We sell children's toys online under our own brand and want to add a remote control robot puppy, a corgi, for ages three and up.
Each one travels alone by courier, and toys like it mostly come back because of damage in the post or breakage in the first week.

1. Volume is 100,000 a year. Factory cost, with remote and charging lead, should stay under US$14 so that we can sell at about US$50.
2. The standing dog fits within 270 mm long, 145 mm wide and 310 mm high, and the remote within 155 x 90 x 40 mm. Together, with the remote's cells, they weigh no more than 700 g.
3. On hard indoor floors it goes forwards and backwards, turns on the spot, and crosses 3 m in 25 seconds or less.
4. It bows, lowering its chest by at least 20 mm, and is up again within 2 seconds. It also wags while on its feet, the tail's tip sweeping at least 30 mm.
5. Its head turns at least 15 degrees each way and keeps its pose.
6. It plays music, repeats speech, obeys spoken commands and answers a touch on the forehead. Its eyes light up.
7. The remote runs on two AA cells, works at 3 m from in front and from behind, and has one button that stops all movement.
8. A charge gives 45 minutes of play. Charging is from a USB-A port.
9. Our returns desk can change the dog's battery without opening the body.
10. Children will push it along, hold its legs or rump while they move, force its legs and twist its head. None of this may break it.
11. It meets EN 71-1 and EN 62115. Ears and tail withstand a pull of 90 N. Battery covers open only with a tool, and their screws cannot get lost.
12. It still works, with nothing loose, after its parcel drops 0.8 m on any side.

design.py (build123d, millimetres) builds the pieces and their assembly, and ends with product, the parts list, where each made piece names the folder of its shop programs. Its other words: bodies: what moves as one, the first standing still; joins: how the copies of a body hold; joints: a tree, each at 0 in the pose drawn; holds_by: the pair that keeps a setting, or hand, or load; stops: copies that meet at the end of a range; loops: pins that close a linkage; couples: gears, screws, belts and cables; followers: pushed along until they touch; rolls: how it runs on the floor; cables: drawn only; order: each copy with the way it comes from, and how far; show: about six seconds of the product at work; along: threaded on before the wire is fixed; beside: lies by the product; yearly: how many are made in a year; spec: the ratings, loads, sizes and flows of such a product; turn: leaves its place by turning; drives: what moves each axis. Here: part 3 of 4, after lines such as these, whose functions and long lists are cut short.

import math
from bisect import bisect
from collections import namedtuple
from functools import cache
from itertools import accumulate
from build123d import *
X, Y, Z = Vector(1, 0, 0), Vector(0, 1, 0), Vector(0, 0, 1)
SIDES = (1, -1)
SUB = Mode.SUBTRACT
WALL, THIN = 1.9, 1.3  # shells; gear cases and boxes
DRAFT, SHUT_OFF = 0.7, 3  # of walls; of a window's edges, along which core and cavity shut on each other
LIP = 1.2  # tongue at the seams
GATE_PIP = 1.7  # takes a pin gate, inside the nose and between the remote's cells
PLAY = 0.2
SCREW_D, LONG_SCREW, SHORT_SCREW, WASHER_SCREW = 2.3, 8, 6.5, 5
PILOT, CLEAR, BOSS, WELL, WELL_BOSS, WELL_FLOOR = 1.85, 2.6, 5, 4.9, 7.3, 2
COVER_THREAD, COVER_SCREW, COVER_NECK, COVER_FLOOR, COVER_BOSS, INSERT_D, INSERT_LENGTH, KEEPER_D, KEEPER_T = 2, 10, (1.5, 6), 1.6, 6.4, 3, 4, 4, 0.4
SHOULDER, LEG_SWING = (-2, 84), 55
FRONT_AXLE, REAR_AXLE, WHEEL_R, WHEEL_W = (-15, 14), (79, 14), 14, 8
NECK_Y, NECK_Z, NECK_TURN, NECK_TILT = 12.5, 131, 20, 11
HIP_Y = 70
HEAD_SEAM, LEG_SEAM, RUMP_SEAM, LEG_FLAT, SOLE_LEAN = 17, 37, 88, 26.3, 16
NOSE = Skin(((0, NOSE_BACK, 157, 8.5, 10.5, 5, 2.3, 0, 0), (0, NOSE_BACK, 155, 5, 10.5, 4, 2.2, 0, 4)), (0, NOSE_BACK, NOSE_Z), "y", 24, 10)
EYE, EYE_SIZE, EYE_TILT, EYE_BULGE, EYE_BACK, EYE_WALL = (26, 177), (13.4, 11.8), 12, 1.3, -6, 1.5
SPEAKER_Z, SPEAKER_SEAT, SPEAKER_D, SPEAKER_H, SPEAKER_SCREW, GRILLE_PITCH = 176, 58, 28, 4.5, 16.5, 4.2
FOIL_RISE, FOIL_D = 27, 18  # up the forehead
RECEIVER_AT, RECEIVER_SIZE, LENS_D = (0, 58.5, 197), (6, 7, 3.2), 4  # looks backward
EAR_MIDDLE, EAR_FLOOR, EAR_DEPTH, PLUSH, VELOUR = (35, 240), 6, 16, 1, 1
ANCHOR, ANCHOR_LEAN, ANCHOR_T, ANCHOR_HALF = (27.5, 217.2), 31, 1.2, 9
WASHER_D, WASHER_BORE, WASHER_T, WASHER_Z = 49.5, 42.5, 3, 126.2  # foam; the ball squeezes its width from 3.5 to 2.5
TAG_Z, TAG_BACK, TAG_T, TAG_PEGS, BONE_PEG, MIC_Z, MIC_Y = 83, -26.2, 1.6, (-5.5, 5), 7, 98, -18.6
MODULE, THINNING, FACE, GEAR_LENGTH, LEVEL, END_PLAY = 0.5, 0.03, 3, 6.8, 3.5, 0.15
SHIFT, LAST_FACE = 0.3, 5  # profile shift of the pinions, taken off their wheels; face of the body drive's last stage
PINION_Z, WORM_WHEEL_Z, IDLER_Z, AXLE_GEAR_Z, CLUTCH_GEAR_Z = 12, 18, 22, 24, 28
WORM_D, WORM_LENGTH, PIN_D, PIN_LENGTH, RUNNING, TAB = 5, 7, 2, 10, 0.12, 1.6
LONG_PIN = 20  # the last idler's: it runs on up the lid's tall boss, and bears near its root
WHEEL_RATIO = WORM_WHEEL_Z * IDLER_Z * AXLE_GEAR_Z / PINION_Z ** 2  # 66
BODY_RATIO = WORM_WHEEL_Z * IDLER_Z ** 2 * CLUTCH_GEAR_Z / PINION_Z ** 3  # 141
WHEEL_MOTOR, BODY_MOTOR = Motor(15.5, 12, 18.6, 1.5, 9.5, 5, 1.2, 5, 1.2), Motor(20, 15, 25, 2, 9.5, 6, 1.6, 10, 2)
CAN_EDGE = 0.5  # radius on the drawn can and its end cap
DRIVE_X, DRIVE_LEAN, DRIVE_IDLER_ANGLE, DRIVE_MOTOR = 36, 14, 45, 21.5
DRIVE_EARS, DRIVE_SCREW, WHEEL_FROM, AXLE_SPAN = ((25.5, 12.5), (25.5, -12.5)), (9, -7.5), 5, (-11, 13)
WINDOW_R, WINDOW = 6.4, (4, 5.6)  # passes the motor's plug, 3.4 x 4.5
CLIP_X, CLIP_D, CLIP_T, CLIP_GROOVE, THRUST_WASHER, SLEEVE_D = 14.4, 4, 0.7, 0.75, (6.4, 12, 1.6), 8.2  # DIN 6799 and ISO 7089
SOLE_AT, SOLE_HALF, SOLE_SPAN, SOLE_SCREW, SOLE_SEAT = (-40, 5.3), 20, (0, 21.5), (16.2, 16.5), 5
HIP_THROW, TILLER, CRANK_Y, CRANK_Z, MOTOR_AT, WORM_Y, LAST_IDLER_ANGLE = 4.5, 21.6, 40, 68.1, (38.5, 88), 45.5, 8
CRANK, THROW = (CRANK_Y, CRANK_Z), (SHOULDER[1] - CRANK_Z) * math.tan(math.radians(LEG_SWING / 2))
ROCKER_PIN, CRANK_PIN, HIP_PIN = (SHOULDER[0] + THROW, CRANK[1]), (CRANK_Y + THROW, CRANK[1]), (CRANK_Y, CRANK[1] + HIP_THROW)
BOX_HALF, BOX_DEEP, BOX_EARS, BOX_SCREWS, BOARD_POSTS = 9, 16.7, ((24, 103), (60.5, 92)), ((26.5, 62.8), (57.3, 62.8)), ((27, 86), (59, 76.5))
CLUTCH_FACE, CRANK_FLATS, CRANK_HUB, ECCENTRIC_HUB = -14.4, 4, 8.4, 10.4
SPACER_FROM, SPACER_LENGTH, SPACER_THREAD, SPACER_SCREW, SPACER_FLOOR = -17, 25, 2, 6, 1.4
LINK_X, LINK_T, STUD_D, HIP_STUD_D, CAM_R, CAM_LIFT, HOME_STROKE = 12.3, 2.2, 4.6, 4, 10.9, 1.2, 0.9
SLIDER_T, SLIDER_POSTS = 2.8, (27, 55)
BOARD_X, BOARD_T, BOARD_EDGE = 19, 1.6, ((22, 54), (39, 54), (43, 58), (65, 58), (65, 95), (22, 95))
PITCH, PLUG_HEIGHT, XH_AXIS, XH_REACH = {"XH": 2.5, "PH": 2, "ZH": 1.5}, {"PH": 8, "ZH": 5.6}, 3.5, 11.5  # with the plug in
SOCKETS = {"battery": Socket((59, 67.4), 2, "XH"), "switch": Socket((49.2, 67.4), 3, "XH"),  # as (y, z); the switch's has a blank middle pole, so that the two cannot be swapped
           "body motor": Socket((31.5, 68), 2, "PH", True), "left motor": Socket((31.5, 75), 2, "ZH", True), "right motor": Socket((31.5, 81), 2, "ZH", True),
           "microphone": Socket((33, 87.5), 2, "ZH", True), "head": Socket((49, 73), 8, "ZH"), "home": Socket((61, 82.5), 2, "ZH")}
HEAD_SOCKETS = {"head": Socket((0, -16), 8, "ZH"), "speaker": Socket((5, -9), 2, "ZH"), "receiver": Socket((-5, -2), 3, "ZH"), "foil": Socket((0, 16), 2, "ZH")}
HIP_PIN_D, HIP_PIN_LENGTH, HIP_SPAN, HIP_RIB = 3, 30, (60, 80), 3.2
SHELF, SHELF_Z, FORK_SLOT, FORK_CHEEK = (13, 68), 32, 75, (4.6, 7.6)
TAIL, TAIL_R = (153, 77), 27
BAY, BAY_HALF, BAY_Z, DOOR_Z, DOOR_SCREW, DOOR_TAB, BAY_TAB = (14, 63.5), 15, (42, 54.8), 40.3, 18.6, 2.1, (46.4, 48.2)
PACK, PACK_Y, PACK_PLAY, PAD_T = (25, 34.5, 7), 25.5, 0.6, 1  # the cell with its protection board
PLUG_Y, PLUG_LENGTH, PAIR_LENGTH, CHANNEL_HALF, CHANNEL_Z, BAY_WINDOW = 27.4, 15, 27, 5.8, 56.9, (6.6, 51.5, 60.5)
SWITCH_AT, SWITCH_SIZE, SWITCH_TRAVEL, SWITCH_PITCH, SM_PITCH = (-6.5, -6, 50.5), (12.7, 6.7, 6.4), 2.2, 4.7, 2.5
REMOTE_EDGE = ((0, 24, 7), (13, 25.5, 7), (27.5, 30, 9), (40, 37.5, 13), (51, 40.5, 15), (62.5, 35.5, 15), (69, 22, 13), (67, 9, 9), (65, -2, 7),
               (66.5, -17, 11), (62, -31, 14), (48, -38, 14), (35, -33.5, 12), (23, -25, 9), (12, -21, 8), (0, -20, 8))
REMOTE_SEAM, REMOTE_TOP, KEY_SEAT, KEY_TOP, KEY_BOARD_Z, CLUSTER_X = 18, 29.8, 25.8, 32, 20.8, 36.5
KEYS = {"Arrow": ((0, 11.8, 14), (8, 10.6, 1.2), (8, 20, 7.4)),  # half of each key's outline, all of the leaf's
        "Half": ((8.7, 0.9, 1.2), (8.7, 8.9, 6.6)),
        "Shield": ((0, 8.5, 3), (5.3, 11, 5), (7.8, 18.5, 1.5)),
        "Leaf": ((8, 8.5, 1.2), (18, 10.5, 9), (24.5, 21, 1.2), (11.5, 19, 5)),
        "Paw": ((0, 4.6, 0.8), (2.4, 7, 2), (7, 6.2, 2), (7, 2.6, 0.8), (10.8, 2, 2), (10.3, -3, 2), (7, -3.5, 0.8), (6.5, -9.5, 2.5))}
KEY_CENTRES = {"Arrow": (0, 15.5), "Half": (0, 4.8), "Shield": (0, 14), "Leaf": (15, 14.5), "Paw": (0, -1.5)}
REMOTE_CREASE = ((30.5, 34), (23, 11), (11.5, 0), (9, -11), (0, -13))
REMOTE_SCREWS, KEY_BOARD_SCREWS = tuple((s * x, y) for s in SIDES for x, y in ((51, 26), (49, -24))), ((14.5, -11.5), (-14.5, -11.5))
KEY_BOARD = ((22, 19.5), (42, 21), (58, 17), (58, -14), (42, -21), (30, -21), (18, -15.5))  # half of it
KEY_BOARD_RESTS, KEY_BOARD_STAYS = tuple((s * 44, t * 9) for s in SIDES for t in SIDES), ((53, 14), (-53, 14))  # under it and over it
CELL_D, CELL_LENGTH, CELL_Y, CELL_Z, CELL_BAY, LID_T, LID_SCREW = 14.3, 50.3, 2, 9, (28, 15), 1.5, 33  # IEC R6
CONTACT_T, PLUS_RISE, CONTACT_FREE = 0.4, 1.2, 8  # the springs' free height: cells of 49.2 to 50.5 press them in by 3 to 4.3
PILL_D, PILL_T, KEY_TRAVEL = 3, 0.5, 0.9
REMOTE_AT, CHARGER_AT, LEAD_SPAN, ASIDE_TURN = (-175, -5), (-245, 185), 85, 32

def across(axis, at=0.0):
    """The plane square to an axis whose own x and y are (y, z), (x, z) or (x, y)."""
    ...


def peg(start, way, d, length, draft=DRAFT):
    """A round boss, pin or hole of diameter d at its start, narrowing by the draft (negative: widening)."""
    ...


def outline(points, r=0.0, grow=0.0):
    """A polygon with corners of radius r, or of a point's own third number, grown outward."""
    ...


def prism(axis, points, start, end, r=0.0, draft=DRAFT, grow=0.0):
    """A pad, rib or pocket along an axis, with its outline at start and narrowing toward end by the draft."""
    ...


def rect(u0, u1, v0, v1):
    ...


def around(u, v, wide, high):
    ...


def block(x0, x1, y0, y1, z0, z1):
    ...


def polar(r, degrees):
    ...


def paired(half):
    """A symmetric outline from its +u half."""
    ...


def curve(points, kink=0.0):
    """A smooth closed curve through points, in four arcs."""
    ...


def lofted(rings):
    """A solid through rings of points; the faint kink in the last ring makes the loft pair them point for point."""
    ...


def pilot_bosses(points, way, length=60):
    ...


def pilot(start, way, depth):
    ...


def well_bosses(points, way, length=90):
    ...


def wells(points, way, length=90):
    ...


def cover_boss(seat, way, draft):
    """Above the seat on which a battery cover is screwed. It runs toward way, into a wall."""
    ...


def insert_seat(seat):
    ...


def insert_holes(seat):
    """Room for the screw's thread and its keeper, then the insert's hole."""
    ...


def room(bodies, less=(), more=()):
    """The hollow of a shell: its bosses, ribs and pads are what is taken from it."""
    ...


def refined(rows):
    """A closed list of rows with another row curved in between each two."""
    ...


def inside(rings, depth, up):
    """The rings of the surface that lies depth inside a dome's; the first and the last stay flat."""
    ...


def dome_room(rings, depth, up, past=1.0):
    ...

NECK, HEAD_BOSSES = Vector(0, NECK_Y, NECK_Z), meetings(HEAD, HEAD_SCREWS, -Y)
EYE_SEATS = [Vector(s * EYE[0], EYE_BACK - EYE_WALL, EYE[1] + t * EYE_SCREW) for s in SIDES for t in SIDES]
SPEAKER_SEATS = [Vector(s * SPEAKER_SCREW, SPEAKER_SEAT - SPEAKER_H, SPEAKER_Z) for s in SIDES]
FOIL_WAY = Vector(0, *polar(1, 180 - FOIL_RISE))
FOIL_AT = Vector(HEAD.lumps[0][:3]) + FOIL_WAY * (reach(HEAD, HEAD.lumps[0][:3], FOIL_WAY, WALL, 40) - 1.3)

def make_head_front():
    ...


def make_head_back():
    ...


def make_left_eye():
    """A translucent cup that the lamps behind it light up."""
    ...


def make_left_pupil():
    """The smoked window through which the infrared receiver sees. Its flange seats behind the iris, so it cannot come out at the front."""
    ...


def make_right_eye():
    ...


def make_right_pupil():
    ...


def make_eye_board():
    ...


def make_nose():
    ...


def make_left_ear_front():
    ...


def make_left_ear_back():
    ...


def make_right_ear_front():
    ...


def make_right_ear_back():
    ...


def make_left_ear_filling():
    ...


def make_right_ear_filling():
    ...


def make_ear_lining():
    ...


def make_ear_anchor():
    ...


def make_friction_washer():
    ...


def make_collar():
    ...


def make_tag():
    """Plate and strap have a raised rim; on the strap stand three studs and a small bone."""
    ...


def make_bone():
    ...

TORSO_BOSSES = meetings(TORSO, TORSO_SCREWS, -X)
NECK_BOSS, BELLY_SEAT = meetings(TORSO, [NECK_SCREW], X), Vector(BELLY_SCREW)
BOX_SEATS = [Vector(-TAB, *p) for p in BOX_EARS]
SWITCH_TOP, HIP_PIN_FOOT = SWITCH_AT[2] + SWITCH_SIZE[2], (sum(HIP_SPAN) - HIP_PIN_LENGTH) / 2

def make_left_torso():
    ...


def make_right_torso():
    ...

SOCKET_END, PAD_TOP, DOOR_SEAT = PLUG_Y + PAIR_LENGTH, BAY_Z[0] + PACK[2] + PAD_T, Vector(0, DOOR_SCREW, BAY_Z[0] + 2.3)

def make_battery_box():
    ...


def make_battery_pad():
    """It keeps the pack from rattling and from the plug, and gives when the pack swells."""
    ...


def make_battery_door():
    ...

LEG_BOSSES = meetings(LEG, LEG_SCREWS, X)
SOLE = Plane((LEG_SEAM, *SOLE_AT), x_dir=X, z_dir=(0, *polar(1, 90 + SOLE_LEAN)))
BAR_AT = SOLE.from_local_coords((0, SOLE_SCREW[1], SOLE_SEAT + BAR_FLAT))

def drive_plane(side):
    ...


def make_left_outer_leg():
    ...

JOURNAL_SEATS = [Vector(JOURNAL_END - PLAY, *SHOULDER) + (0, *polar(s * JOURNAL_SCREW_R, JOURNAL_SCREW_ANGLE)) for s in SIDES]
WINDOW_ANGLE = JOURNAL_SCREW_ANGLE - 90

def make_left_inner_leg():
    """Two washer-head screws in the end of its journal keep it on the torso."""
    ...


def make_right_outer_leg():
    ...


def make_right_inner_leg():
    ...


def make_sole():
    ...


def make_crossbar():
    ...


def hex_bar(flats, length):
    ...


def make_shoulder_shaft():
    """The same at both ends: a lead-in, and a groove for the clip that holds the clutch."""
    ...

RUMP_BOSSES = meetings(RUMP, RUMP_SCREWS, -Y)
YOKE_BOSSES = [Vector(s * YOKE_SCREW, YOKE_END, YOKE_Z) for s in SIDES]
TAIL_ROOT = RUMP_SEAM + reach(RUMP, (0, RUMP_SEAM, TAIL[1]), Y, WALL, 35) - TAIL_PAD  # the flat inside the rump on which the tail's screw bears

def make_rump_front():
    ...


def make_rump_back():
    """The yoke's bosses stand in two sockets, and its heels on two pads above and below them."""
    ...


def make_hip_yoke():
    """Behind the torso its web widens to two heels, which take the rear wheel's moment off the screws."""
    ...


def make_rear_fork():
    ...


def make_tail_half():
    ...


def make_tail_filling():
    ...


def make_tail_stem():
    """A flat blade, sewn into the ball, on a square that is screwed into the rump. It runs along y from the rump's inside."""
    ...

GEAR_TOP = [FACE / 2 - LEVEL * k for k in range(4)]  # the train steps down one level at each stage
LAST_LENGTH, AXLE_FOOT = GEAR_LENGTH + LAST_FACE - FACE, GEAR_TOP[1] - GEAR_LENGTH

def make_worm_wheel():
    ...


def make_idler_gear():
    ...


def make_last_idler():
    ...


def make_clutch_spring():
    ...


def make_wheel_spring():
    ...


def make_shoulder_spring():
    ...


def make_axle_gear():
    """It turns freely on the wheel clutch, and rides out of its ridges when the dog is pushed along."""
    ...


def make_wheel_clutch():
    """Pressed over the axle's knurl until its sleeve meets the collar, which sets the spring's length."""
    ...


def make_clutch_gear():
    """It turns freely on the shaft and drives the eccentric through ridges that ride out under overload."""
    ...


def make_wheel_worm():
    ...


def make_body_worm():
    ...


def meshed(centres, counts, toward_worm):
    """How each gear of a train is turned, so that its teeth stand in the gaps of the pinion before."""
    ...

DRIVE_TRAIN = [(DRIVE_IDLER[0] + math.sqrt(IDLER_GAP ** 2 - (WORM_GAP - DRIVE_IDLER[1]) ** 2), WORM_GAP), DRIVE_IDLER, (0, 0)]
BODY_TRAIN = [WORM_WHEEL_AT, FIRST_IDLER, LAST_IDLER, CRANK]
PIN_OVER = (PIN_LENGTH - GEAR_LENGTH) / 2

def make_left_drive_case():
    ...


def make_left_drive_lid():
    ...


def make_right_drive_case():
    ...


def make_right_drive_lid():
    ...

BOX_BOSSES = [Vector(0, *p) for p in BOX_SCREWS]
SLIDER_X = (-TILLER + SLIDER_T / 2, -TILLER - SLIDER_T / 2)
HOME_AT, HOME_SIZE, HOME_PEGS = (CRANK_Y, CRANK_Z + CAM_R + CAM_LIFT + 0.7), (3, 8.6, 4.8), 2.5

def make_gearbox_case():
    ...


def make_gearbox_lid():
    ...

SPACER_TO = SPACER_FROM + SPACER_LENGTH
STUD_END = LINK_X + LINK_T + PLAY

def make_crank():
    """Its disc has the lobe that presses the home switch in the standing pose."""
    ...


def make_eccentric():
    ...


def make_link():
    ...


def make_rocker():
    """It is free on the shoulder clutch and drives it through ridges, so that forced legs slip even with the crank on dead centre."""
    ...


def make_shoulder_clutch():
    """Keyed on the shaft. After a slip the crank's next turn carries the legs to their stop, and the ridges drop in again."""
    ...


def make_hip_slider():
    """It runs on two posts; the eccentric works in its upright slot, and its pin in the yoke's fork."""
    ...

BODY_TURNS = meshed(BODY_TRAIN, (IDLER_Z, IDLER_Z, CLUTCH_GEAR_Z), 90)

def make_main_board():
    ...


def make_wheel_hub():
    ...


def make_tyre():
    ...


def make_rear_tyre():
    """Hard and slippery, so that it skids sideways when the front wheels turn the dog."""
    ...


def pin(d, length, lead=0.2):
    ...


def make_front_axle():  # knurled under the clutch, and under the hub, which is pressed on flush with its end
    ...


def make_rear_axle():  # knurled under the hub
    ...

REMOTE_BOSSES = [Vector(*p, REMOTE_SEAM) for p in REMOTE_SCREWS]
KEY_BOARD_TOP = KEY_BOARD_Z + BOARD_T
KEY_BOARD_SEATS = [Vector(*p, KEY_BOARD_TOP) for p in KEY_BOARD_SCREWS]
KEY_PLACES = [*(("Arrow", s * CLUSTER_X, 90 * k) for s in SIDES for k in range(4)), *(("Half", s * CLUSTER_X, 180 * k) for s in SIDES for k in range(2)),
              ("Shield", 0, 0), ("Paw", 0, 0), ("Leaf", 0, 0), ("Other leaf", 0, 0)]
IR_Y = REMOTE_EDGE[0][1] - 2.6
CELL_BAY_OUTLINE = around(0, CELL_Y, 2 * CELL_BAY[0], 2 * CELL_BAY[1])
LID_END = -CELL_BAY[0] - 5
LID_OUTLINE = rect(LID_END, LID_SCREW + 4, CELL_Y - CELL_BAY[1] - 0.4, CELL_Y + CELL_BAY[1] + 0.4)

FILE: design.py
CELL_BAY_TOP, LID_SEAT = CELL_Z + CELL_D / 2 + 0.25, Vector(LID_SCREW, CELL_Y, 3.9)


def key_outline(kind):
    return KEYS[kind] if kind == "Leaf" else [(-u, *rest) for u, *rest in KEYS["Leaf"]] if kind == "Other leaf" else paired(KEYS[kind])


def key_centre(kind):
    return Vector(-KEY_CENTRES["Leaf"][0], KEY_CENTRES["Leaf"][1]) if kind == "Other leaf" else Vector(KEY_CENTRES[kind])


KEY_SPOTS = [key_centre(kind).rotate(Axis.Z, turn) + X * x for kind, x, turn in KEY_PLACES]


def key_prisms(start, end, grow, draft):
    return [Pos(x, 0) * Rot(0, 0, turn) * prism("z", key_outline(kind), start, end, draft=draft, grow=grow) for kind, x, turn in KEY_PLACES]


@cache
def remote_rings(side):
    rows = refined((*REMOTE_EDGE, *((-x, y, w) for x, y, w in REMOTE_EDGE[-2:0:-1])))
    edge = [Vector(x, y) for x, y, _ in rows]
    inward = [(edge[(k + 1) % len(edge)] - edge[k - 1]).cross(Z).normalized() * row[2] for k, row in enumerate(rows)]
    high, wide = (REMOTE_TOP - REMOTE_SEAM, 1) if side > 0 else (-REMOTE_SEAM, 0.75)
    return [[p + n * (wide * (0.96 * (1 - c ** (1 if side > 0 else 0.8)) + 0.05 * s)) + Z * (REMOTE_SEAM + high * s) for p, n in zip(edge, inward)] for c, s in (polar(1, 10.5 * k) for k in range(9))]


def remote_band(depth, start, end):
    return Solid.extrude(Face(curve([p + Z * start for p in inside(remote_rings(1), depth, Z)[0]])), Z * (end - start))


def lamp_ledge(side):
    return prism("z", paired(((15.5, IR_Y + 1.2), (12, IR_Y + 5.2))), REMOTE_SEAM, REMOTE_SEAM + side * 3.9, 0.8)


def lamp_notches():
    return [peg((0, IR_Y - 2, REMOTE_SEAM), Y, 5.15, 9, 0), peg((0, IR_Y - 0.1, REMOTE_SEAM), Y, 6, 1.25, 0)]


def lamp_seat(side):
    return prism("z", rect(-4.2, 4.2, IR_Y - 1.3, IR_Y + 6), REMOTE_SEAM - 3 * side, REMOTE_SEAM + side * 16, draft=-DRAFT)


def key_holes():
    return key_prisms(KEY_SEAT - 1, REMOTE_TOP + 1, 0.33, 1.2)


def make_remote_top():
    top = remote_rings(1)[-1][0].Z
    ends = [(-x, y) for x, y in REMOTE_CREASE[:-1]] + list(REMOTE_CREASE[::-1])
    crease = [(x, y, 6 * (0 < k < len(ends) - 1)) for k, (x, y) in enumerate(ends)] + [(x * 1.01 + math.copysign(0.5, x) * bool(x), y - 0.5, 6 * (0 < k < len(ends) - 1)) for k, (x, y) in enumerate(ends[::-1])]
    with BuildPart() as shell:
        add([lofted(remote_rings(1)), remote_band(1, -LIP, 0), lamp_ledge(1)], clean=False)
        stays = [peg((*p, KEY_BOARD_TOP + 0.05), Z, 2.4, 10, -DRAFT) for p in KEY_BOARD_STAYS]
        fittings = [*pilot_bosses(REMOTE_BOSSES + KEY_BOARD_SEATS, Z, 14), *stays, lamp_seat(1), *key_prisms(KEY_SEAT, REMOTE_TOP, 1.3, -1),
                    *(prism("z", around(s * CLUSTER_X, 0, 23, 23), KEY_SEAT, REMOTE_TOP, 9, -1) for s in SIDES)]
        add(room([dome_room(remote_rings(1), WALL, Z, 2)], fittings), mode=SUB, clean=False)
        add([*key_holes(), *lamp_notches(), block(-5, 5, IR_Y - 3, IR_Y + 6, REMOTE_SEAM - 3, REMOTE_SEAM), *(pilot(p, Z, top - p.Z - 1.6) for p in REMOTE_BOSSES + KEY_BOARD_SEATS)], mode=SUB, clean=False)
        add(prism("z", crease, REMOTE_SEAM + 1.5, top + 1, draft=0).cut(dome_room(remote_rings(1), 0.35, Z, 2)), mode=SUB, clean=False)
    return shell.part


def cell_bay(grow=0.0):
    """The cells' tub, the lid's bed, and the pocket for the lid's screw."""
    return [prism("z", CELL_BAY_OUTLINE, -0.5, CELL_BAY_TOP + grow, 1, 0.55, grow + 0.15),
            prism("z", LID_OUTLINE, -0.5, LID_T + 0.2 + grow, 2, 0, grow + 0.2),
            peg((LID_SCREW, CELL_Y, 0), Z, WELL_BOSS + 2 * grow, LID_SEAT.Z + grow, 0)]


CONTACT_X = CELL_BAY[0] - 0.1
CONTACT_PINS = [(s * (CONTACT_X - 0.9), CELL_Y + t * CELL_BAY[1] / 2) for s in SIDES for t in SIDES]


def lid_catch():
    return block(LID_END - 2.4, LID_END + 3.4, CELL_Y - 4.3, CELL_Y + 4.3, LID_T + 0.1, 5)

def make_remote_bottom():
    rests = [peg((*p, KEY_BOARD_Z), -Z, 3, KEY_BOARD_Z, -0.55) for p in KEY_BOARD_RESTS]
    with BuildPart() as shell:
        add([lofted(remote_rings(-1)), lamp_ledge(-1)], clean=False)
        fittings = [*well_bosses(REMOTE_BOSSES, Z, 20), *cell_bay(THIN), cover_boss(LID_SEAT, 180, DRAFT), lamp_seat(-1), *rests]
        add(room([dome_room(remote_rings(-1), WALL, -Z, 2)], fittings), mode=SUB, clean=False)
        add([peg((*p, KEY_BOARD_Z), -Z, 3, KEY_BOARD_Z - REMOTE_SEAM, -0.55) for p in KEY_BOARD_RESTS], clean=False)
        add(remote_band(0.9, -LIP - PLAY, 1).cut(remote_band(WALL + 0.2, -3, 3), block(-4.7, 4.7, 0, 40, 0, 30)), mode=SUB, clean=False)
        add([*cell_bay(), lid_catch(), *lamp_notches(), *wells(REMOTE_BOSSES, Z, 20), *insert_holes(LID_SEAT), *(peg((*p, CELL_BAY_TOP - 1), Z, 1.6, 3, 0) for p in CONTACT_PINS)], mode=SUB, clean=False)
    return shell.part


def make_remote_lid():
    top, seat, end = LID_T + 0.15, LID_SEAT, LID_END
    with BuildPart() as lid:
        add(prism("z", LID_OUTLINE, top, PLAY, 2, 8))
        add([peg(seat, -Z, WELL_BOSS - 0.4, 2.5, 0), peg((0, CELL_Y, seat.Z), -Z, GATE_PIP, 2.5, -SHUT_OFF)])
        add(prism("y", ((end, top), (end + 1.2, top), (end + 1.2, 3), (end - 1.8, 3), (end - 1.8, top + 0.3), (end, top + 0.3)), CELL_Y - 4, CELL_Y + 4, draft=0))
        add([peg(seat - Z * COVER_FLOOR, -Z, WELL - 0.3, 4, 0), peg(seat, -Z, COVER_THREAD + 0.3, 2, 0)], mode=SUB)
    return lid.part


def key(kind):
    points, foot = key_outline(kind), KEY_SEAT - 1.05
    with BuildPart() as cap:
        add(prism("z", points, KEY_SEAT - 0.05, KEY_TOP))
        fillet(cap.edges().group_by(Axis.Z)[-1], 0.9)
        add(prism("z", points, foot, KEY_SEAT - 0.05, draft=0, grow=0.7))
        if kind == "Paw":
            add([Solid.make_sphere(2.6, Plane((s * x, y, KEY_TOP - 1.9)), angle1=35) for s in SIDES for x, y in ((3.9, 3.8), (7.6, -0.3))])
        hollow = prism("z", paired(((6.4, -9.3, 2), (6.9, 4.4, 2))) if kind == "Paw" else points, foot - 1, KEY_TOP - 1.4, grow=-1.1)
        toes = [peg((s * 6.8, -0.4, foot - 1), Z, 4, KEY_TOP - foot - 0.5) for s in SIDES if kind == "Paw"]
        add(room([hollow, *toes], [peg(key_centre(kind) + Z * (foot + 0.6), Z, 2.4, 8, -DRAFT)]), mode=SUB)
    return cap.part


def make_arrow_key():
    return key("Arrow")


def make_half_key():
    return key("Half")


def make_shield_key():
    return key("Shield")


def make_paw_key():
    return key("Paw")


def make_right_leaf_key():
    return key("Leaf")


def make_left_leaf_key():
    return key("Other leaf")


def make_key_mat():
    """A dome under each key lifts it; the carbon pill that is moulded into it bridges the board's pads."""
    top, pip = KEY_SEAT - 0.25 - KEY_BOARD_TOP, KEY_TRAVEL + PILL_T
    with BuildPart() as dome:
        with BuildSketch(Plane.XZ):
            Polygon((0, pip), (PILL_D / 2, pip), (PILL_D / 2, 1.7), (2.4, 1.7), (3.4, 0.6), (3.5, 0), (4.2, 0), (4.2, 0.8), (2.4, 2.5), (2.3, top), (0, top), align=None)
        revolve(axis=Axis.Z)
    with BuildPart() as mat:
        with BuildSketch():
            add(Face(outline(paired(KEY_BOARD), 3)))
            with Locations(*KEY_SPOTS):
                Circle(3.8, mode=SUB)
            with Locations(*KEY_BOARD_SCREWS):
                Circle(3.1, mode=SUB)
            with Locations(*KEY_BOARD_STAYS):
                Circle(1.6, mode=SUB)
        extrude(amount=0.8)
        with Locations(*KEY_SPOTS):
            add(dome.part)
    return mat.part


def make_key_board():
    with BuildPart() as board:
        with BuildSketch():
            Polygon(*paired(KEY_BOARD)[::-1], align=None)
            with Locations(*KEY_BOARD_SCREWS):
                Circle(CLEAR / 2, mode=SUB)
        extrude(amount=BOARD_T, dir=Z)
    return board.part


# ---------------------------------------------------------------- bought parts
def turned(*profile):
    with BuildPart() as part:
        with BuildSketch(Plane.XZ):
            Polygon(*profile, align=None)
        revolve(axis=Axis.Z)
    return part.part


def cross_head(*profile):
    with BuildPart() as screw:
        add(turned(*profile))
        with Locations((0, 0, profile[-1][1])):
            Box(2.2, 0.5, 1.8, mode=SUB)
            Box(0.5, 2.2, 1.8, mode=SUB)
    return screw.part


def tapping_screw(length, washer=0.0):
    head = ((3.5, 0), (3.5, washer), (2.2, washer)) if washer else ((2.2, 0),)
    return cross_head((0, -length), (0.25, -length), (SCREW_D / 2, 1.84 - length), (SCREW_D / 2, 0), *head, (2.2, 1.1), (1.45, 1.91), (0, 1.91))


def machine_screw(d, length, neck=None):
    r = d / 2
    shank = ((r, -neck[1]), (neck[0] / 2, -neck[1]), (neck[0] / 2, 0)) if neck else ((r, 0),)
    return cross_head((0, -length), (r - 0.25, -length), (r, 0.24 - length), *shank, (2, 0), (2, 0.72), (1.2, 1.6), (0, 1.6))


def ring(bore, d, length):
    return turned((bore / 2, 0), (d / 2, 0), (d / 2, length), (bore / 2, length))


def make_shaft_clip():
    return bought(ring(CLIP_D, 9, CLIP_T), less=[prism("z", ((1, -1.7), (5, -2.2), (5, 2.2), (1, 1.7)), -1, 2, draft=0)])


def make_crank_shaft():
    """A hexagon spacer, tapped at both ends."""
    return bought(hex_bar(CRANK_FLATS, SPACER_LENGTH), less=[peg(Z * z, way, SPACER_THREAD, SPACER_SCREW, 0) for z, way in ((0, Z), (SPACER_LENGTH, -Z))])


def motor_can(m):
    with BuildPart() as can:
        with BuildSketch():
            Circle(m.d / 2)
            Rectangle(m.d, m.flats, mode=Mode.INTERSECT)
        extrude(amount=-m.length)
        fillet(can.edges().filter_by(Axis.Z, reverse=True), CAN_EDGE)
        add([peg((0, 0, 0), Z, m.nose, m.nose_length, 0), peg(-Z * m.length, -Z, m.tail, m.tail_length, 0)])
        add(peg(Z * m.nose_length, -Z, m.shaft + 0.04, m.length, 0), mode=SUB)
    return can.part


def motor_shaft(m):
    with BuildPart() as shaft:
        add(peg(Z * m.reach, -Z, m.shaft, m.reach + m.length - m.nose_length - 0.05, 0))
    return shaft.part


def bought(*solids, less=()):
    with BuildPart() as part:
        add(list(solids))
        if less:
            add(list(less), mode=SUB)
    return part.part


def make_home_switch():
    y, z = HOME_AT
    return bought(block(BOX_HALF, BOX_HALF + HOME_SIZE[0], y - HOME_SIZE[1] / 2, y + HOME_SIZE[1] / 2, z, z + HOME_SIZE[2]),
                  less=[block(BOX_HALF + 0.6, BOX_HALF + 2.4, y - 0.8, y + 0.8, z - 1, z + 2.5), *(peg((BOX_HALF - 1, y + s * HOME_PEGS, z + 3.5), X, 1.5, 5, 0) for s in SIDES)])


def make_home_plunger():
    y, z = HOME_AT
    return bought(prism("x", rect(y - 0.75, y + 0.75, z - 0.7, z + 1.95), BOX_HALF + 0.65, BOX_HALF + 2.35, 0.7, 0))


def make_power_switch():
    x, y, z = SWITCH_AT
    return bought(prism("z", around(x, y, *SWITCH_SIZE[:2]), z, z + SWITCH_SIZE[2], draft=0), less=[prism("z", around(x, y, SWITCH_TRAVEL + 4.6, 3.3), z - 1, z + 2, draft=0)])


def make_switch_knob():
    x, y, z = SWITCH_AT
    return bought(prism("z", around(x - SWITCH_TRAVEL / 2, y, 4.6, 3.2), z + 1.95, z - 9, 0.6, 0))


def make_battery_pack():
    return bought(prism("z", rect(-PACK[0] / 2, PACK[0] / 2, 0, PACK[1]), 0, PACK[2], 1.5, 0))


def make_plug():
    """JST SM, two poles."""
    return bought(block(-4, 4, 0, 11, 0, 5.6), block(-1.6, 1.6, 4, PLUG_LENGTH, 5.6, 6.8), *(block(s * SM_PITCH / 2 - 1, s * SM_PITCH / 2 + 1, 11, PLUG_LENGTH, 1.6, 4) for s in SIDES))


def make_battery_socket():
    """On the pack's lead, in the plug's own frame."""
    wings = (block(s * 4.7 - 0.7, s * 4.7 + 0.7, PLUG_LENGTH, PLUG_LENGTH + 7, 1.6, 4) for s in SIDES)
    return bought(block(-4, 4, 11, PAIR_LENGTH, 0, 5.6), *wings, less=[block(s * SM_PITCH / 2 - 1.05, s * SM_PITCH / 2 + 1.05, 10, PLUG_LENGTH + 0.2, 1.55, 4.05) for s in SIDES])


def make_speaker():
    return turned((0, 0), (SPEAKER_D / 2 - 1.6, 0.8), (SPEAKER_D / 2 - 1.5, 0), (SPEAKER_D / 2, 0), (SPEAKER_D / 2, SPEAKER_H), (7, SPEAKER_H), (7, SPEAKER_H + 1.5), (0, SPEAKER_H + 1.5))


def make_receiver():
    """Its lens looks along z."""
    return bought(prism("z", around(0, 0, *RECEIVER_SIZE[:2]), 0, -RECEIVER_SIZE[2], draft=0), Solid.make_sphere(LENS_D / 2, angle1=0))


def make_carbon_pill():
    return turned((0, 0), (PILL_D / 2, 0), (PILL_D / 2, PILL_T), (0, PILL_T))


def make_cell():
    r = CELL_D / 2
    return turned((0, 0), (r - 0.4, 0), (r, 0.5), (r, 48.6), (r - 0.4, 49.1), (2.55, 49.1), (2.55, CELL_LENGTH), (0, CELL_LENGTH))


def contact(*poles):
    """A plate against the end of the cells' tub, with (y, sprung) for each cell; its pins pass through the tub's roof and are staked over it."""
    fitted, ys = 2 * CONTACT_X - CELL_LENGTH - PLUS_RISE - CONTACT_T, [y for y, _ in poles]
    plate = block(0, CONTACT_T, min(ys) - 5, max(ys) + 5, LID_T + 0.25, CELL_BAY_TOP - 0.1)
    tips = [peg((CONTACT_T, y, CELL_Z), X, 7 if sprung else 5, fitted + 0.3 if sprung else PLUS_RISE - CONTACT_T, 18) for y, sprung in poles]
    pins = [piece for y in ys for piece in (peg((0.9, y, CELL_BAY_TOP - 1.5), Z, 1.5, 4, 0), peg((0.9, y, CELL_BAY_TOP + THIN), Z, 2.3, 0.4, 0))]
    return bought(plate, *tips, *pins, less=[peg((CONTACT_T, y, CELL_Z), X, 6, fitted + 1, 18) for y, sprung in poles if sprung])


def make_lamp():
    return bought(turned((0, 0), (2.9, 0), (2.9, 1), (2.5, 1), (2.5, 6.1), (0, 6.1)), Solid.make_sphere(2.5, Plane((0, 0, 6.1)), angle1=0), block(-1.5, 1.5, -0.25, 0.25, -4, 0))


def make_charger():
    with BuildPart() as charger:
        add(prism("z", rect(-40, 0, -9, 9), 0, 9, 2, 0))
        fillet(charger.edges().group_by(Axis.Z)[-1], 1.5)
        add([peg((-40, 0, 4.5), -X, 4, 5.5, 0), *(peg((-41 - 1.6 * k, 0, 4.5), -X, 6.4 - 0.5 * k, 0.9, 0) for k in range(3))])
    return charger.part


def make_usb_plug():
    """USB-A, 12 x 4.5."""
    return bought(block(0, 15, -6, 6, 2.25, 6.75), less=[block(3, 16, -5.7, 5.7, 4.5, 6.45), *(block(x, x + 2, y - 1.2, y + 1.2, 6, 7) for x in (4, 8.5) for y in (-3, 3))])


# ---------------------------------------------------------------- places
SIDEWAYS = Plane.YZ.location  # a piece's z along the dog's x
REMOTE = Pos(*REMOTE_AT) * Rot(0, 0, ASIDE_TURN)
CHARGER = Pos(*CHARGER_AT) * Rot(0, 0, ASIDE_TURN)
CHARGE_PLUG = CHARGER * Pos(-45.5 - LEAD_SPAN, 0) * Rot(0, 0, 90)
BATTERY_PLUG = Pos(0, PLUG_Y, PAD_TOP)
TAIL_BALL = Plane((0, *TAIL), x_dir=Y, z_dir=X).location


def driven(points, way, back=0.0):
    """Screws that travel along way, their heads back from these points."""
    return [Plane(Vector(p) - way * back, z_dir=-way).location for p in points]


def flip(points):
    return [Vector(-p.X, p.Y, p.Z) for p in points]


def in_drive(side, u, v, w, turn=0.0):
    return drive_plane(side).location * Pos(u, side * v, w) * Rot(0, 0, turn)


def drive_gears(side):
    """Worm wheel, idler and axle gear."""
    centres = [(u, side * v) for u, v in DRIVE_TRAIN]
    return [in_drive(side, *p, top, turn) for p, top, turn in zip(DRIVE_TRAIN, [*GEAR_TOP[:2], AXLE_FOOT], meshed(centres, (IDLER_Z, AXLE_GEAR_Z), -90 * side))]


def drive_motor(side, u=DRIVE_MOTOR):
    return drive_plane(side).location * Plane((u, 0, 0), x_dir=Y * side, z_dir=-X).location


def body_motor(y=MOTOR_AT[0]):
    return Plane((0, y, MOTOR_AT[1]), x_dir=-Z, z_dir=Y).location


def on_seam(y, turn=0.0):
    return across("y", y).location * Rot(0, 0, turn)


BODY_GEARS = [SIDEWAYS * Pos(*p, top) * Rot(0, 0, turn) for p, top, turn in zip(BODY_TRAIN, [*GEAR_TOP[:3], CLUTCH_FACE], BODY_TURNS)]
WHEELS = [*(in_drive(s, 0, 0, WHEEL_FROM + WHEEL_W / 2) for s in SIDES), SIDEWAYS * Pos(*REAR_AXLE)]
SOLES = [SOLE.location, Pos(-2 * LEG_SEAM, 0, 0) * SOLE.location]
COVERS = [Pos(DOOR_SEAT), REMOTE * Pos(LID_SEAT)]
CELLS = [Plane((s * (CONTACT_X - PLUS_RISE - CELL_LENGTH), CELL_Y - s * CELL_BAY[1] / 2, CELL_Z), z_dir=X * s).location for s in SIDES]

if __name__ == "__main__":
    long_screw, short_screw, washer_screw = tapping_screw(LONG_SCREW), tapping_screw(SHORT_SCREW), tapping_screw(WASHER_SCREW, 0.6)
    lining, anchor, sole, tail_half = make_ear_lining(), make_ear_anchor(), make_sole(), make_tail_half()
    worm_wheel, idler, axle_gear, wheel_worm, gear_pin = make_worm_wheel(), make_idler_gear(), make_axle_gear(), make_wheel_worm(), pin(PIN_D, PIN_LENGTH)
    hub, tyre, axle, can, spindle = make_wheel_hub(), make_tyre(), make_front_axle(), motor_can(WHEEL_MOTOR), motor_shaft(WHEEL_MOTOR)
    arrow_key, half_key, cell, plug, shaft_screw = make_arrow_key(), make_half_key(), make_cell(), make_plug(), machine_screw(SPACER_THREAD, SPACER_SCREW)
    cover_screw, insert, keeper = machine_screw(COVER_THREAD, COVER_SCREW, COVER_NECK), ring(COVER_THREAD, INSERT_D, -INSERT_LENGTH), ring(COVER_NECK[0] - 0.04, KEEPER_D, KEEPER_T)
    wheel_clutch, wheel_spring, clip, pill = make_wheel_clutch(), make_wheel_spring(), make_shaft_clip(), make_carbon_pill()
    keys = [REMOTE * Pos(x, 0) * Rot(0, 0, turn) for _, x, turn in KEY_PLACES]
    row = CELL_BAY[1] / 2
    assembly = Compound(children=[
        make_right_torso(),  # Right torso-1
        make_left_torso(),  # Left torso-1
        *[place * long_screw for place in driven(TORSO_BOSSES, -X, WELL_FLOOR) + driven(NECK_BOSS, X, WELL_FLOOR) + driven([BELLY_SEAT], Z, WELL_FLOOR)],  # Torso screw
        make_battery_box(),  # Battery box-1
        make_battery_door(),  # Battery door-1
        driven([DOOR_SEAT], Z, COVER_FLOOR)[0] * cover_screw,  # Door screw-1
        *[place * keeper for place in COVERS],  # Screw keeper
        *[place * driven([insert_seat(Vector())], Z)[0] * insert for place in COVERS],  # Cover insert
        Pos(0, PACK_Y, BAY_Z[0]) * make_battery_pack(),  # Battery-1
        Pos(0, PACK_Y + PACK[1] / 2, BAY_Z[0] + PACK[2]) * make_battery_pad(),  # Battery pad-1
        BATTERY_PLUG * plug,  # Battery plug-1
        BATTERY_PLUG * make_battery_socket(),  # Battery socket-1
        make_power_switch(),  # Power switch-1
        make_switch_knob(),  # Switch knob-1
        Plane((0, MIC_Y + 0.1, MIC_Z), z_dir=Y).location * pin(6, 2.7),  # Microphone-1
        Pos(0, NECK_Y) * make_collar(),  # Collar-1
        make_tag(),  # Tag-1
        make_bone(),  # Bone-1
        make_gearbox_case(),  # Gearbox case-1
        make_gearbox_lid(),  # Gearbox lid-1
        *[place * long_screw for place in driven(BOX_BOSSES, -X, WELL_FLOOR)],  # Gearbox screw
        *[place * long_screw for place in driven(BOX_SEATS, -X, 2 * TAB)],  # Mounting screw
        body_motor() * motor_can(BODY_MOTOR),  # Body motor-1
        body_motor() * motor_shaft(BODY_MOTOR),  # Body motor shaft-1
        body_motor(WORM_Y) * make_body_worm(),  # Body worm-1
        *[place * worm_wheel for place in (drive_gears(1)[0], drive_gears(-1)[0], BODY_GEARS[0])],  # Worm wheel
        *[place * idler for place in (drive_gears(1)[1], drive_gears(-1)[1], BODY_GEARS[1])],  # Idler gear
        BODY_GEARS[2] * make_last_idler(),  # Last idler-1
        *[place * Pos(0, 0, PIN_OVER - PIN_LENGTH) * gear_pin for place in (*drive_gears(1)[:2], *drive_gears(-1)[:2], *BODY_GEARS[:2])],  # Gear pin
        BODY_GEARS[2] * Pos(0, 0, -PIN_OVER - LAST_LENGTH) * pin(PIN_D, LONG_PIN),  # Long gear pin-1
        BODY_GEARS[3] * make_clutch_gear(),  # Clutch gear-1
        SIDEWAYS * Pos(*CRANK, CLUTCH_FACE + LAST_FACE) * make_clutch_spring(),  # Clutch spring-1
        SIDEWAYS * Pos(*CRANK, SPACER_FROM) * make_crank_shaft(),  # Crank shaft-1
        *[place * shaft_screw for place in driven([(SPACER_TO, *CRANK)], -X, SPACER_FLOOR) + driven([(SPACER_FROM, *CRANK)], X, SPACER_FLOOR)],  # Shaft screw
        SIDEWAYS * Pos(*CRANK) * make_crank(),  # Crank-1
        SIDEWAYS * Pos(*CRANK) * make_eccentric(),  # Eccentric-1
        SIDEWAYS * Pos(*ROCKER_PIN, LINK_X) * make_link(),  # Link-1
        SIDEWAYS * Pos(*SHOULDER) * make_rocker(),  # Rocker-1
        SIDEWAYS * Pos(*SHOULDER) * make_shoulder_shaft(),  # Shoulder shaft-1
        SIDEWAYS * Pos(*SHOULDER) * make_shoulder_clutch(),  # Shoulder clutch-1
        SIDEWAYS * Pos(*SHOULDER, THRUST_WASHER[2] - CLIP_X) * make_shoulder_spring(),  # Shoulder spring-1
        SIDEWAYS * Pos(*SHOULDER, -CLIP_X) * ring(*THRUST_WASHER),  # Thrust washer-1
        *[SIDEWAYS * Pos(*SHOULDER, x) * clip for x in (CLIP_X, -CLIP_X - CLIP_T)],  # Shaft clip
        SIDEWAYS * Pos(*CRANK, -TILLER) * make_hip_slider(),  # Hip slider-1
        *[place * washer_screw for place in driven([(STUD_END, *CRANK_PIN), (STUD_END, *ROCKER_PIN)], -X)],  # Link screw
        *[place * washer_screw for place in driven([(SLIDER_X[1] - PLAY, y, CRANK[1]) for y in SLIDER_POSTS], X)],  # Slider screw
        make_home_switch(),  # Home switch-1
        make_home_plunger(),  # Home plunger-1
        SIDEWAYS * Pos(*BOARD_EDGE[0], BOARD_X) * make_main_board(),  # Main board-1
        *[place * short_screw for place in driven([(BOARD_X + BOARD_T, *p) for p in BOARD_POSTS], -X)],  # Board screw
        Pos(0, NECK_Y, WASHER_Z) * make_friction_washer(),  # Friction washer-1
        make_head_front(),  # Head front-1
        make_head_back(),  # Head back-1
        *[place * long_screw for place in driven(HEAD_BOSSES, -Y, WELL_FLOOR)],  # Head screw
        make_left_eye(),  # Left eye-1
        make_right_eye(),  # Right eye-1
        make_left_pupil(),  # Left pupil-1
        make_right_pupil(),  # Right pupil-1
        on_seam(EYE_BACK + BOARD_T) * Pos(0, EYE[1]) * make_eye_board(),  # Eye board-1
        *[place * long_screw for place in driven(EYE_SEATS, -Y, EYE_WALL + BOARD_T)],  # Eye screw
        make_nose(),  # Nose-1
        driven([NOSE.centre], -Y, 1.6)[0] * short_screw,  # Nose screw-1
        Plane(FOIL_AT, z_dir=-FOIL_WAY).location * turned((0, 0), (FOIL_D / 2, 0), (FOIL_D / 2, 0.2), (0, 0.2)),  # Touch foil-1
        on_seam(SPEAKER_SEAT) * Pos(0, SPEAKER_Z) * make_speaker(),  # Speaker-1
        *[place * washer_screw for place in driven(SPEAKER_SEATS, Y)],  # Speaker screw
        Plane(RECEIVER_AT, x_dir=X, z_dir=Y).location * make_receiver(),  # Rear receiver-1
        make_left_ear_front(),  # Left ear front-1
        make_left_ear_back(),  # Left ear back-1
        make_left_ear_filling(),  # Left ear filling-1
        make_right_ear_front(),  # Right ear front-1
        make_right_ear_back(),  # Right ear back-1
        make_right_ear_filling(),  # Right ear filling-1
        *[Plane((s * EAR_MIDDLE[0], HEAD_SEAM - EAR_FLOOR - VELOUR * (s < 0), EAR_MIDDLE[1]), x_dir=X * s, z_dir=-Y * s).location * lining for s in SIDES],  # Ear lining
        *[on_seam(HEAD_SEAM) * Pos(s * ANCHOR[0], ANCHOR[1]) * Rot(0, 0, -s * ANCHOR_LEAN) * anchor for s in SIDES],  # Ear anchor
        make_left_inner_leg(),  # Left inner leg-1
        make_left_outer_leg(),  # Left outer leg-1
        make_right_inner_leg(),  # Right inner leg-1
        make_right_outer_leg(),  # Right outer leg-1
        *[place * long_screw for place in driven(LEG_BOSSES, X, WELL_FLOOR) + driven(flip(LEG_BOSSES), -X, WELL_FLOOR)],  # Leg screw
        *[place * washer_screw for place in driven(JOURNAL_SEATS, X) + driven(flip(JOURNAL_SEATS), -X)],  # Journal screw
        *[place * sole for place in SOLES],  # Sole
        *[place * seat * long_screw for place in SOLES for seat in driven([(s * SOLE_SCREW[0], SOLE_SCREW[1], SOLE_SEAT) for s in SIDES], Z, WELL_FLOOR)],  # Sole screw
        Pos(0, BAR_AT.Y, BAR_AT.Z) * Rot(SOLE_LEAN, 0, 0) * make_crossbar(),  # Crossbar-1
        drive_plane(1).location * make_left_drive_case(),  # Left drive case-1
        drive_plane(1).location * make_left_drive_lid(),  # Left drive lid-1
        drive_plane(-1).location * make_right_drive_case(),  # Right drive case-1
        drive_plane(-1).location * make_right_drive_lid(),  # Right drive lid-1
        *[in_drive(s, *DRIVE_SCREW, WELL_FLOOR) * long_screw for s in SIDES],  # Case screw
        *[in_drive(s, *p, TAB) * long_screw for s in SIDES for p in DRIVE_EARS],  # Drive screw
        *[drive_motor(s) * can for s in SIDES],  # Wheel motor
        *[drive_motor(s) * spindle for s in SIDES],  # Wheel motor shaft
        *[drive_motor(s, DRIVE_TRAIN[0][0]) * wheel_worm for s in SIDES],  # Wheel worm
        *[drive_gears(s)[2] * axle_gear for s in SIDES],  # Axle gear
        *[drive_gears(s)[2] * wheel_clutch for s in SIDES],  # Wheel clutch
        *[in_drive(s, 0, 0, AXLE_FOOT + FACE) * wheel_spring for s in SIDES],  # Wheel spring
        *[in_drive(s, 0, 0, AXLE_SPAN[0]) * axle for s in SIDES],  # Front axle
        *[place * hub for place in WHEELS],  # Wheel hub
        *[place * tyre for place in WHEELS[:2]],  # Tyre
        WHEELS[2] * make_rear_tyre(),  # Rear tyre-1
        SIDEWAYS * Pos(*REAR_AXLE, -FORK_CHEEK[1]) * make_rear_axle(),  # Rear axle-1
        make_rear_fork(),  # Rear fork-1
        make_hip_yoke(),  # Hip yoke-1
        Pos(0, HIP_Y, HIP_PIN_FOOT) * pin(HIP_PIN_D, HIP_PIN_LENGTH, 0.3),  # Hip pin-1
        make_rump_front(),  # Rump front-1
        make_rump_back(),  # Rump back-1
        *[place * long_screw for place in driven(RUMP_BOSSES + YOKE_BOSSES, -Y, WELL_FLOOR)],  # Rump screw
        *[TAIL_BALL * Rot(turn, 0, 0) * tail_half for turn in (0, 180)],  # Tail half
        TAIL_BALL * make_tail_filling(),  # Tail filling-1
        SIDEWAYS * Pos(TAIL_ROOT, TAIL[1]) * Rot(0, 0, -90) * make_tail_stem(),  # Tail stem-1
        driven([(0, TAIL_ROOT, TAIL[1])], Y)[0] * washer_screw,  # Tail screw-1
        REMOTE * make_remote_top(),  # Remote top-1
        REMOTE * make_remote_bottom(),  # Remote bottom-1

        REMOTE * make_remote_lid(),  # Remote lid-1
        *[REMOTE * place * long_screw for place in driven(REMOTE_BOSSES, Z, WELL_FLOOR)],  # Remote screw
        REMOTE * driven([LID_SEAT], Z, COVER_FLOOR)[0] * cover_screw,  # Lid screw-1
        *[place * arrow_key for place in keys[:8]],  # Arrow key
        *[place * half_key for place in keys[8:12]],  # Half key
        REMOTE * make_shield_key(),  # Shield key-1
        REMOTE * make_paw_key(),  # Paw key-1
        REMOTE * make_right_leaf_key(),  # Right leaf key-1
        REMOTE * make_left_leaf_key(),  # Left leaf key-1
        REMOTE * Pos(0, 0, KEY_BOARD_TOP) * make_key_mat(),  # Key mat-1
        *[REMOTE * Pos(p + Z * (KEY_BOARD_TOP + KEY_TRAVEL)) * pill for p in KEY_SPOTS],  # Carbon pill
        REMOTE * Pos(0, 0, KEY_BOARD_Z) * make_key_board(),  # Key board-1
        *[REMOTE * place * short_screw for place in driven(KEY_BOARD_SEATS, Z, BOARD_T)],  # Key board screw
        REMOTE * Plane((0, IR_Y, REMOTE_SEAM), x_dir=X, z_dir=Y).location * make_lamp(),  # Infrared lamp-1
        *[REMOTE * place * cell for place in CELLS],  # Cell
        REMOTE * Pos(-CONTACT_X, CELL_Y) * contact((-row, True), (row, False)),  # Bridge contact-1
        REMOTE * Pos(CONTACT_X, CELL_Y) * Rot(0, 0, 180) * contact((row, False)),  # Plus contact-1
        REMOTE * Pos(CONTACT_X, CELL_Y) * Rot(0, 0, 180) * contact((-row, True)),  # Minus contact-1
        CHARGER * make_charger(),  # Charger-1
        CHARGER * make_usb_plug(),  # USB plug-1
        CHARGE_PLUG * plug,  # Charge plug-1
    ])


# ---------------------------------------------------------------- product
def copies(name, *numbers):
    """copies("Pin", 3): Pin-1 to Pin-3; copies("Pin", 4, 6): Pin-4 to Pin-6."""
    first, last = (1, *numbers)[-2:]
    return [f"{name}-{k}" for k in range(first, last + 1)]


def one(*names):
    return [f"{name}-1" for name in names]


def made(material, finish, *names, **more):
    return {name: {"folder": name.lower().replace(" ", "_"), "material": material, "finish": finish, **more} for name in names}


def sold(what, *names, **more):
    return {name: {"bought": what, **more} for name in names}


def hinge(name, on, at, axis=X, **more):
    return {"name": name, "type": "hinge", "on": on, "moves": name, "at": tuple(at), "axis": tuple(axis), **more}


def put(names, way=None, travel=40, **more):
    return {"put": [names] if isinstance(names, str) else names, **({"from": tuple(way), "travel": travel} if way else {}), **more}


def group(name, *steps):
    return {"group": name, "steps": list(steps)}


def worm_ratio(toward_worm, axis):
    return -WORM_WHEEL_Z * round(X.cross(toward_worm).dot(axis))


def wheel_drive(side):
    """Bodies, joints, couples and order of one front leg."""
    n, hand, out = (3 - side) // 2, "left" if side > 0 else "right", X * side
    Hand, plane, gears = hand.title(), drive_plane(side), drive_gears(side)
    wheel, idler, worm_wheel, rotor = (f"{hand} {part}" for part in ("wheel", "idler", "worm wheel", "rotor"))
    bodies = {wheel: [f"{part}-{n}" for part in ("Front axle", "Wheel clutch", "Wheel spring", "Axle gear", "Wheel hub", "Tyre")], idler: [f"Idler gear-{n}"], worm_wheel: [f"Worm wheel-{n}"], rotor: [f"Wheel motor shaft-{n}", f"Wheel worm-{n}"]}
    joints = [hinge(wheel, "legs", plane.origin), hinge(idler, "legs", gears[1].position), hinge(worm_wheel, "legs", gears[0].position), hinge(rotor, "legs", drive_motor(side).position, plane.x_dir)]
    couples = [{"follows": idler, "drive": wheel, "ratio": -AXLE_GEAR_Z / PINION_Z, "between": [f"Idler gear-{n}", f"Axle gear-{n}"]},
               {"follows": worm_wheel, "drive": idler, "ratio": -IDLER_Z / PINION_Z, "between": [f"Worm wheel-{n}", f"Idler gear-{n}"]},
               {"follows": rotor, "drive": worm_wheel, "ratio": worm_ratio(plane.y_dir * -side, plane.x_dir), "between": [f"Wheel worm-{n}", f"Worm wheel-{n}"]}]
    order = [group(f"{hand} motor", put([f"Wheel motor-{n}", f"Wheel motor shaft-{n}"]), put(f"Wheel worm-{n}", -plane.x_dir, 12)),
             group(f"{hand} wheel", put(f"Wheel hub-{n}"), put(f"Tyre-{n}", out, 12)),
             group(f"{hand} axle", put(f"Front axle-{n}"), put(f"Wheel spring-{n}", -out, 20), put(f"Axle gear-{n}", -out, 20), put(f"Wheel clutch-{n}", -out, 20)),
             group(f"{hand} drive", put(f"{Hand} drive case-1"), put(copies("Gear pin", 2 * n - 1, 2 * n), out), put(f"@{hand} axle", out), put(f"Idler gear-{n}", out), put(f"Worm wheel-{n}", out),
                   put(f"@{hand} motor", out), put(f"{Hand} drive lid-1", out), put(f"Case screw-{n}", out), put(f"@{hand} wheel", out)),
             group(f"{hand} leg", put(f"{Hand} inner leg-1"), put(f"@{hand} drive", out), put(copies("Drive screw", 2 * n - 1, 2 * n), out), put(f"{Hand} outer leg-1", out), put(copies("Leg screw", 3 * n - 2, 3 * n), -out)),
             group(f"{hand} side", put(f"{Hand} torso-1"), put(f"@{hand} leg", out), put(copies("Journal screw", 2 * n - 1, 2 * n), -out)),
             group(f"{hand} ear", put(f"{Hand} ear back-1"), put(f"{Hand} ear filling-1", -Y), put(f"Ear anchor-{n}", -Y), put(f"{Hand} ear front-1", -Y), put(f"Ear lining-{n}", -Y)),
             group(f"{hand} eye", put(f"{Hand} eye-1"), put(f"{Hand} pupil-1", Y))]
    joins = [[f"Wheel worm-{n}", f"Wheel motor shaft-{n}", "press"], [f"Wheel clutch-{n}", f"Front axle-{n}", "press"], [f"Wheel hub-{n}", f"Front axle-{n}", "press"], [f"Tyre-{n}", f"Wheel hub-{n}", "press"],
             [f"{Hand} inner leg-1", "Shoulder shaft-1", "press"], [f"{Hand} pupil-1", f"{Hand} eye-1", "glue"],
             [f"{Hand} ear front-1", f"{Hand} ear back-1", "sew"], [f"Ear lining-{n}", f"{Hand} ear front-1", "sew"], [f"Ear anchor-{n}", f"{Hand} ear back-1", "sew"]]
    # 3.7 V motor: 0.5 mN m rated and 1.5 at stall, 7,300 rpm loaded; 66 to 1 at 39 %
    drive = {"joint": wheel, "by": [f"Wheel motor-{n}", f"Wheel motor shaft-{n}"], "rated": round(0.0005 * WHEEL_RATIO * 0.39, 4), "peak": round(0.0015 * WHEEL_RATIO * 0.39, 4), "speed": round(7300 * 6 / WHEEL_RATIO)}
    return bodies, joints, couples, order, joins, drive


LEFT, RIGHT = map(wheel_drive, SIDES)
WHITE, BLUE, PINK, GEAR, CASE, FUR, STEEL = "#f2f0f4 plastic", "#62b4ee plastic", "#f7a8b4 plastic", "#ece8da plastic", "#d9d9d4 plastic", "#f4efe2 fabric", "zinc steel"
KEY_COPIES = [*copies("Arrow key", 8), *copies("Half key", 4), *one("Shield key", "Paw key", "Right leaf key", "Left leaf key")]
WASHER_THREAD = [{"male": True, "d": SCREW_D, "pitch": -1.0, "from": [0, 0, 0], "to": [0, 0, -WASHER_SCREW]}]
COVER_THREADS = [{"male": True, "d": COVER_THREAD, "pitch": 0.4, "from": [0, 0, -COVER_NECK[1]], "to": [0, 0, -COVER_SCREW]}]
SPACER_THREADS = [{"male": False, "d": SPACER_THREAD, "pitch": 0.4, "from": [0, 0, z], "to": [0, 0, z + s * SPACER_SCREW]} for z, s in zip((0, SPACER_LENGTH), SIDES)]
CRANK_TORQUE = round(0.0013 * BODY_RATIO * 0.35, 3)  # 1.3 mN m rated; 141 to 1 at 35 %
REMOTE_X, REMOTE_Y = Vector(*polar(1, ASIDE_TURN)), Vector(*polar(1, ASIDE_TURN + 90))
RED, BLACK, YELLOW, GREEN, WIRE, HEAVY_WIRE, BEND = "red", "black", "yellow", "green", 0.8, 1, 3.5  # bend radius in diameters


def cable(colour, d, corners):
    """One core through (body, corner), rounded at each corner."""
    points = [p for _, p in corners]
    ways = [(b - a).normalized() for a, b in zip(points, points[1:])]
    through = [(*corners[0], ways[0])]
    for (body, p), a, b in zip(corners[1:], ways, ways[1:]):
        lean = math.radians(a.get_angle(b)) / 2
        if lean > 0.03:
            back, sag = BEND * d * math.tan(lean), BEND * d * (1 / math.cos(lean) - 1)
            arc = [(body, p - a * back, a), (body, p + (b - a).normalized() * sag, (a + b).normalized()), (body, p + b * back, b)]
            through += arc[(arc[0][1] - through[-1][1]).dot(a) < 0.15:]
    through += [(*corners[-1], ways[-1])][(points[-1] - through[-1][1]).length < 0.15:]
    return {"d": d, "finish": f"{colour} plastic", "through": [[body, tuple(p), tuple(way)] for body, p, way in through]}


def lead(colours, start, route, end, d=WIRE, twist=0, body="torso"):
    """Cores side by side along a route of corners and of the bodies that carry them. start, end: from one terminal to the next;
    twist: over how many corners it takes the half turn that brings each core to its own pin."""
    corners = []
    for item in route:
        if isinstance(item, str):
            body = item
        else:
            corners.append((body, Vector(item)))
    ways = [(b[1] - a[1]).normalized() for a, b in zip(corners, corners[1:])]
    sides = [start.normalized() * d * 1.05]
    for a, b in zip(ways, ways[1:]):
        sides.append(sides[-1] - (a + b) * (sides[-1].dot(b) / (1 + a.dot(b))))
    mitres = [side - a * (side.dot(b) / (1 + a.dot(b))) for side, a, b in zip(sides, ways, ways[1:])]
    end = end * math.copysign(1, end.dot(sides[-1])) * (-1 if twist else 1)
    steps = [start, start + ways[0] * mitres[0].dot(ways[0]), *mitres[1:-1], end + ways[-1] * mitres[-1].dot(ways[-1]), end]
    for n in range(-3, -3 - twist, -1):
        steps[n] = steps[n].rotate(Axis((0, 0, 0), ways[n] + ways[n + 1]), 180 + 180 * (n + 2) / (twist + 1))
    rows = [[(on, p + step * (k - (len(colours) - 1) / 2)) for (on, p), step in zip(corners, steps)] for k in range(len(colours))]
    return [cable(colour, d, row) for colour, row in zip(colours, rows)]


def from_socket(name, d=WIRE):
    """The span of its row, the crimp inside its plug, and the first corner of its lead."""
    (y, z), poles, series, upright = SOCKETS[name]
    face = BOARD_X + BOARD_T
    mouth, way = (Vector(face + XH_AXIS, y, z - XH_REACH), -Z) if series == "XH" else (Vector(face + PLUG_HEIGHT[series], y, z), X)
    return (Z if upright else Y) * PITCH[series] * (poles - 1), mouth - way * 3, mouth + way * (BEND * d + 0.2)


def plugged(name, colours, onward, route, end, d=WIRE, twist=0):
    row, mouth, corner = from_socket(name, d)
    return lead(colours, row / (len(colours) - 1), [mouth, corner, corner + onward, *route], end, d, twist)


def head_plug(name):
    """The end of a plug on the eye board's back."""
    (x, z), _, series, _ = HEAD_SOCKETS[name]
    return Vector(x, EYE_BACK + BOARD_T + PLUG_HEIGHT[series], EYE[1] + z)


def wheel_lead(name, side, route):
    window, plane = Vector(0, *SHOULDER) + (0, *polar(WINDOW_R, WINDOW_ANGLE)), drive_plane(side)
    tail = plane.from_local_coords((DRIVE_MOTOR + WHEEL_MOTOR.length, 0, 0))
    leg = ["legs", window + X * (side * 16.6), window + X * (side * 35.5), (side * 36.5, -3, 70), tail + plane.x_dir * 6, tail]
    return plugged(name, (RED, BLACK), -Y * 6.6, [(21.3, 20.8, SOCKETS[name].at[1]), *route, *leg], plane.y_dir * (WHEEL_MOTOR.d + WHEEL_MOTOR.tail) / 2)


def charging_lead(phase):
    """One of two twisted cores, wound into a hank in the middle."""
    def point(t):
        hank = math.exp(-((t - 0.5) / 0.27) ** 4)
        along = LEAD_SPAN * (t + 0.11 * math.sin(2 * math.pi * t)) + 1.3 * phase * hank
        v, w = polar(0.7 + 4.8 * hank, 1620 * t + 180 * phase * (1 - hank))
        return (CHARGER * Pos(-45.5 - along, v, 4.5 + 2 * hank - 1.7 * t ** 3 + w)).position
    steps = [k / 70 for k in range(71)]
    return {"d": 1.2, "finish": "black plastic", "through": [["torso", tuple(point(t)), tuple((point(t + 0.001) - point(t - 0.001)).normalized())] for t in steps]}


def in_remote(*points):
    return [(REMOTE * Pos(p)).position for p in points]


PLUG_Z, SLACK_Z, PACK_END = PAD_TOP + 2.8, PAD_TOP + 2.2, Vector(-10, PACK_Y, BAY_Z[0] + 2.5)
SWITCH_LEAD, HOME_LEAD = Vector(SWITCH_AT[0] - SWITCH_PITCH / 2, SWITCH_AT[1], SWITCH_TOP), Vector(BOX_HALF + HOME_SIZE[0] / 2, HOME_AT[0], HOME_AT[1] + HOME_SIZE[2])
SPEAKER_LEAD, RECEIVER_LEAD = Vector(0, SPEAKER_SEAT - SPEAKER_H, SPEAKER_Z - 10), Vector(RECEIVER_AT) - Y * RECEIVER_SIZE[2]
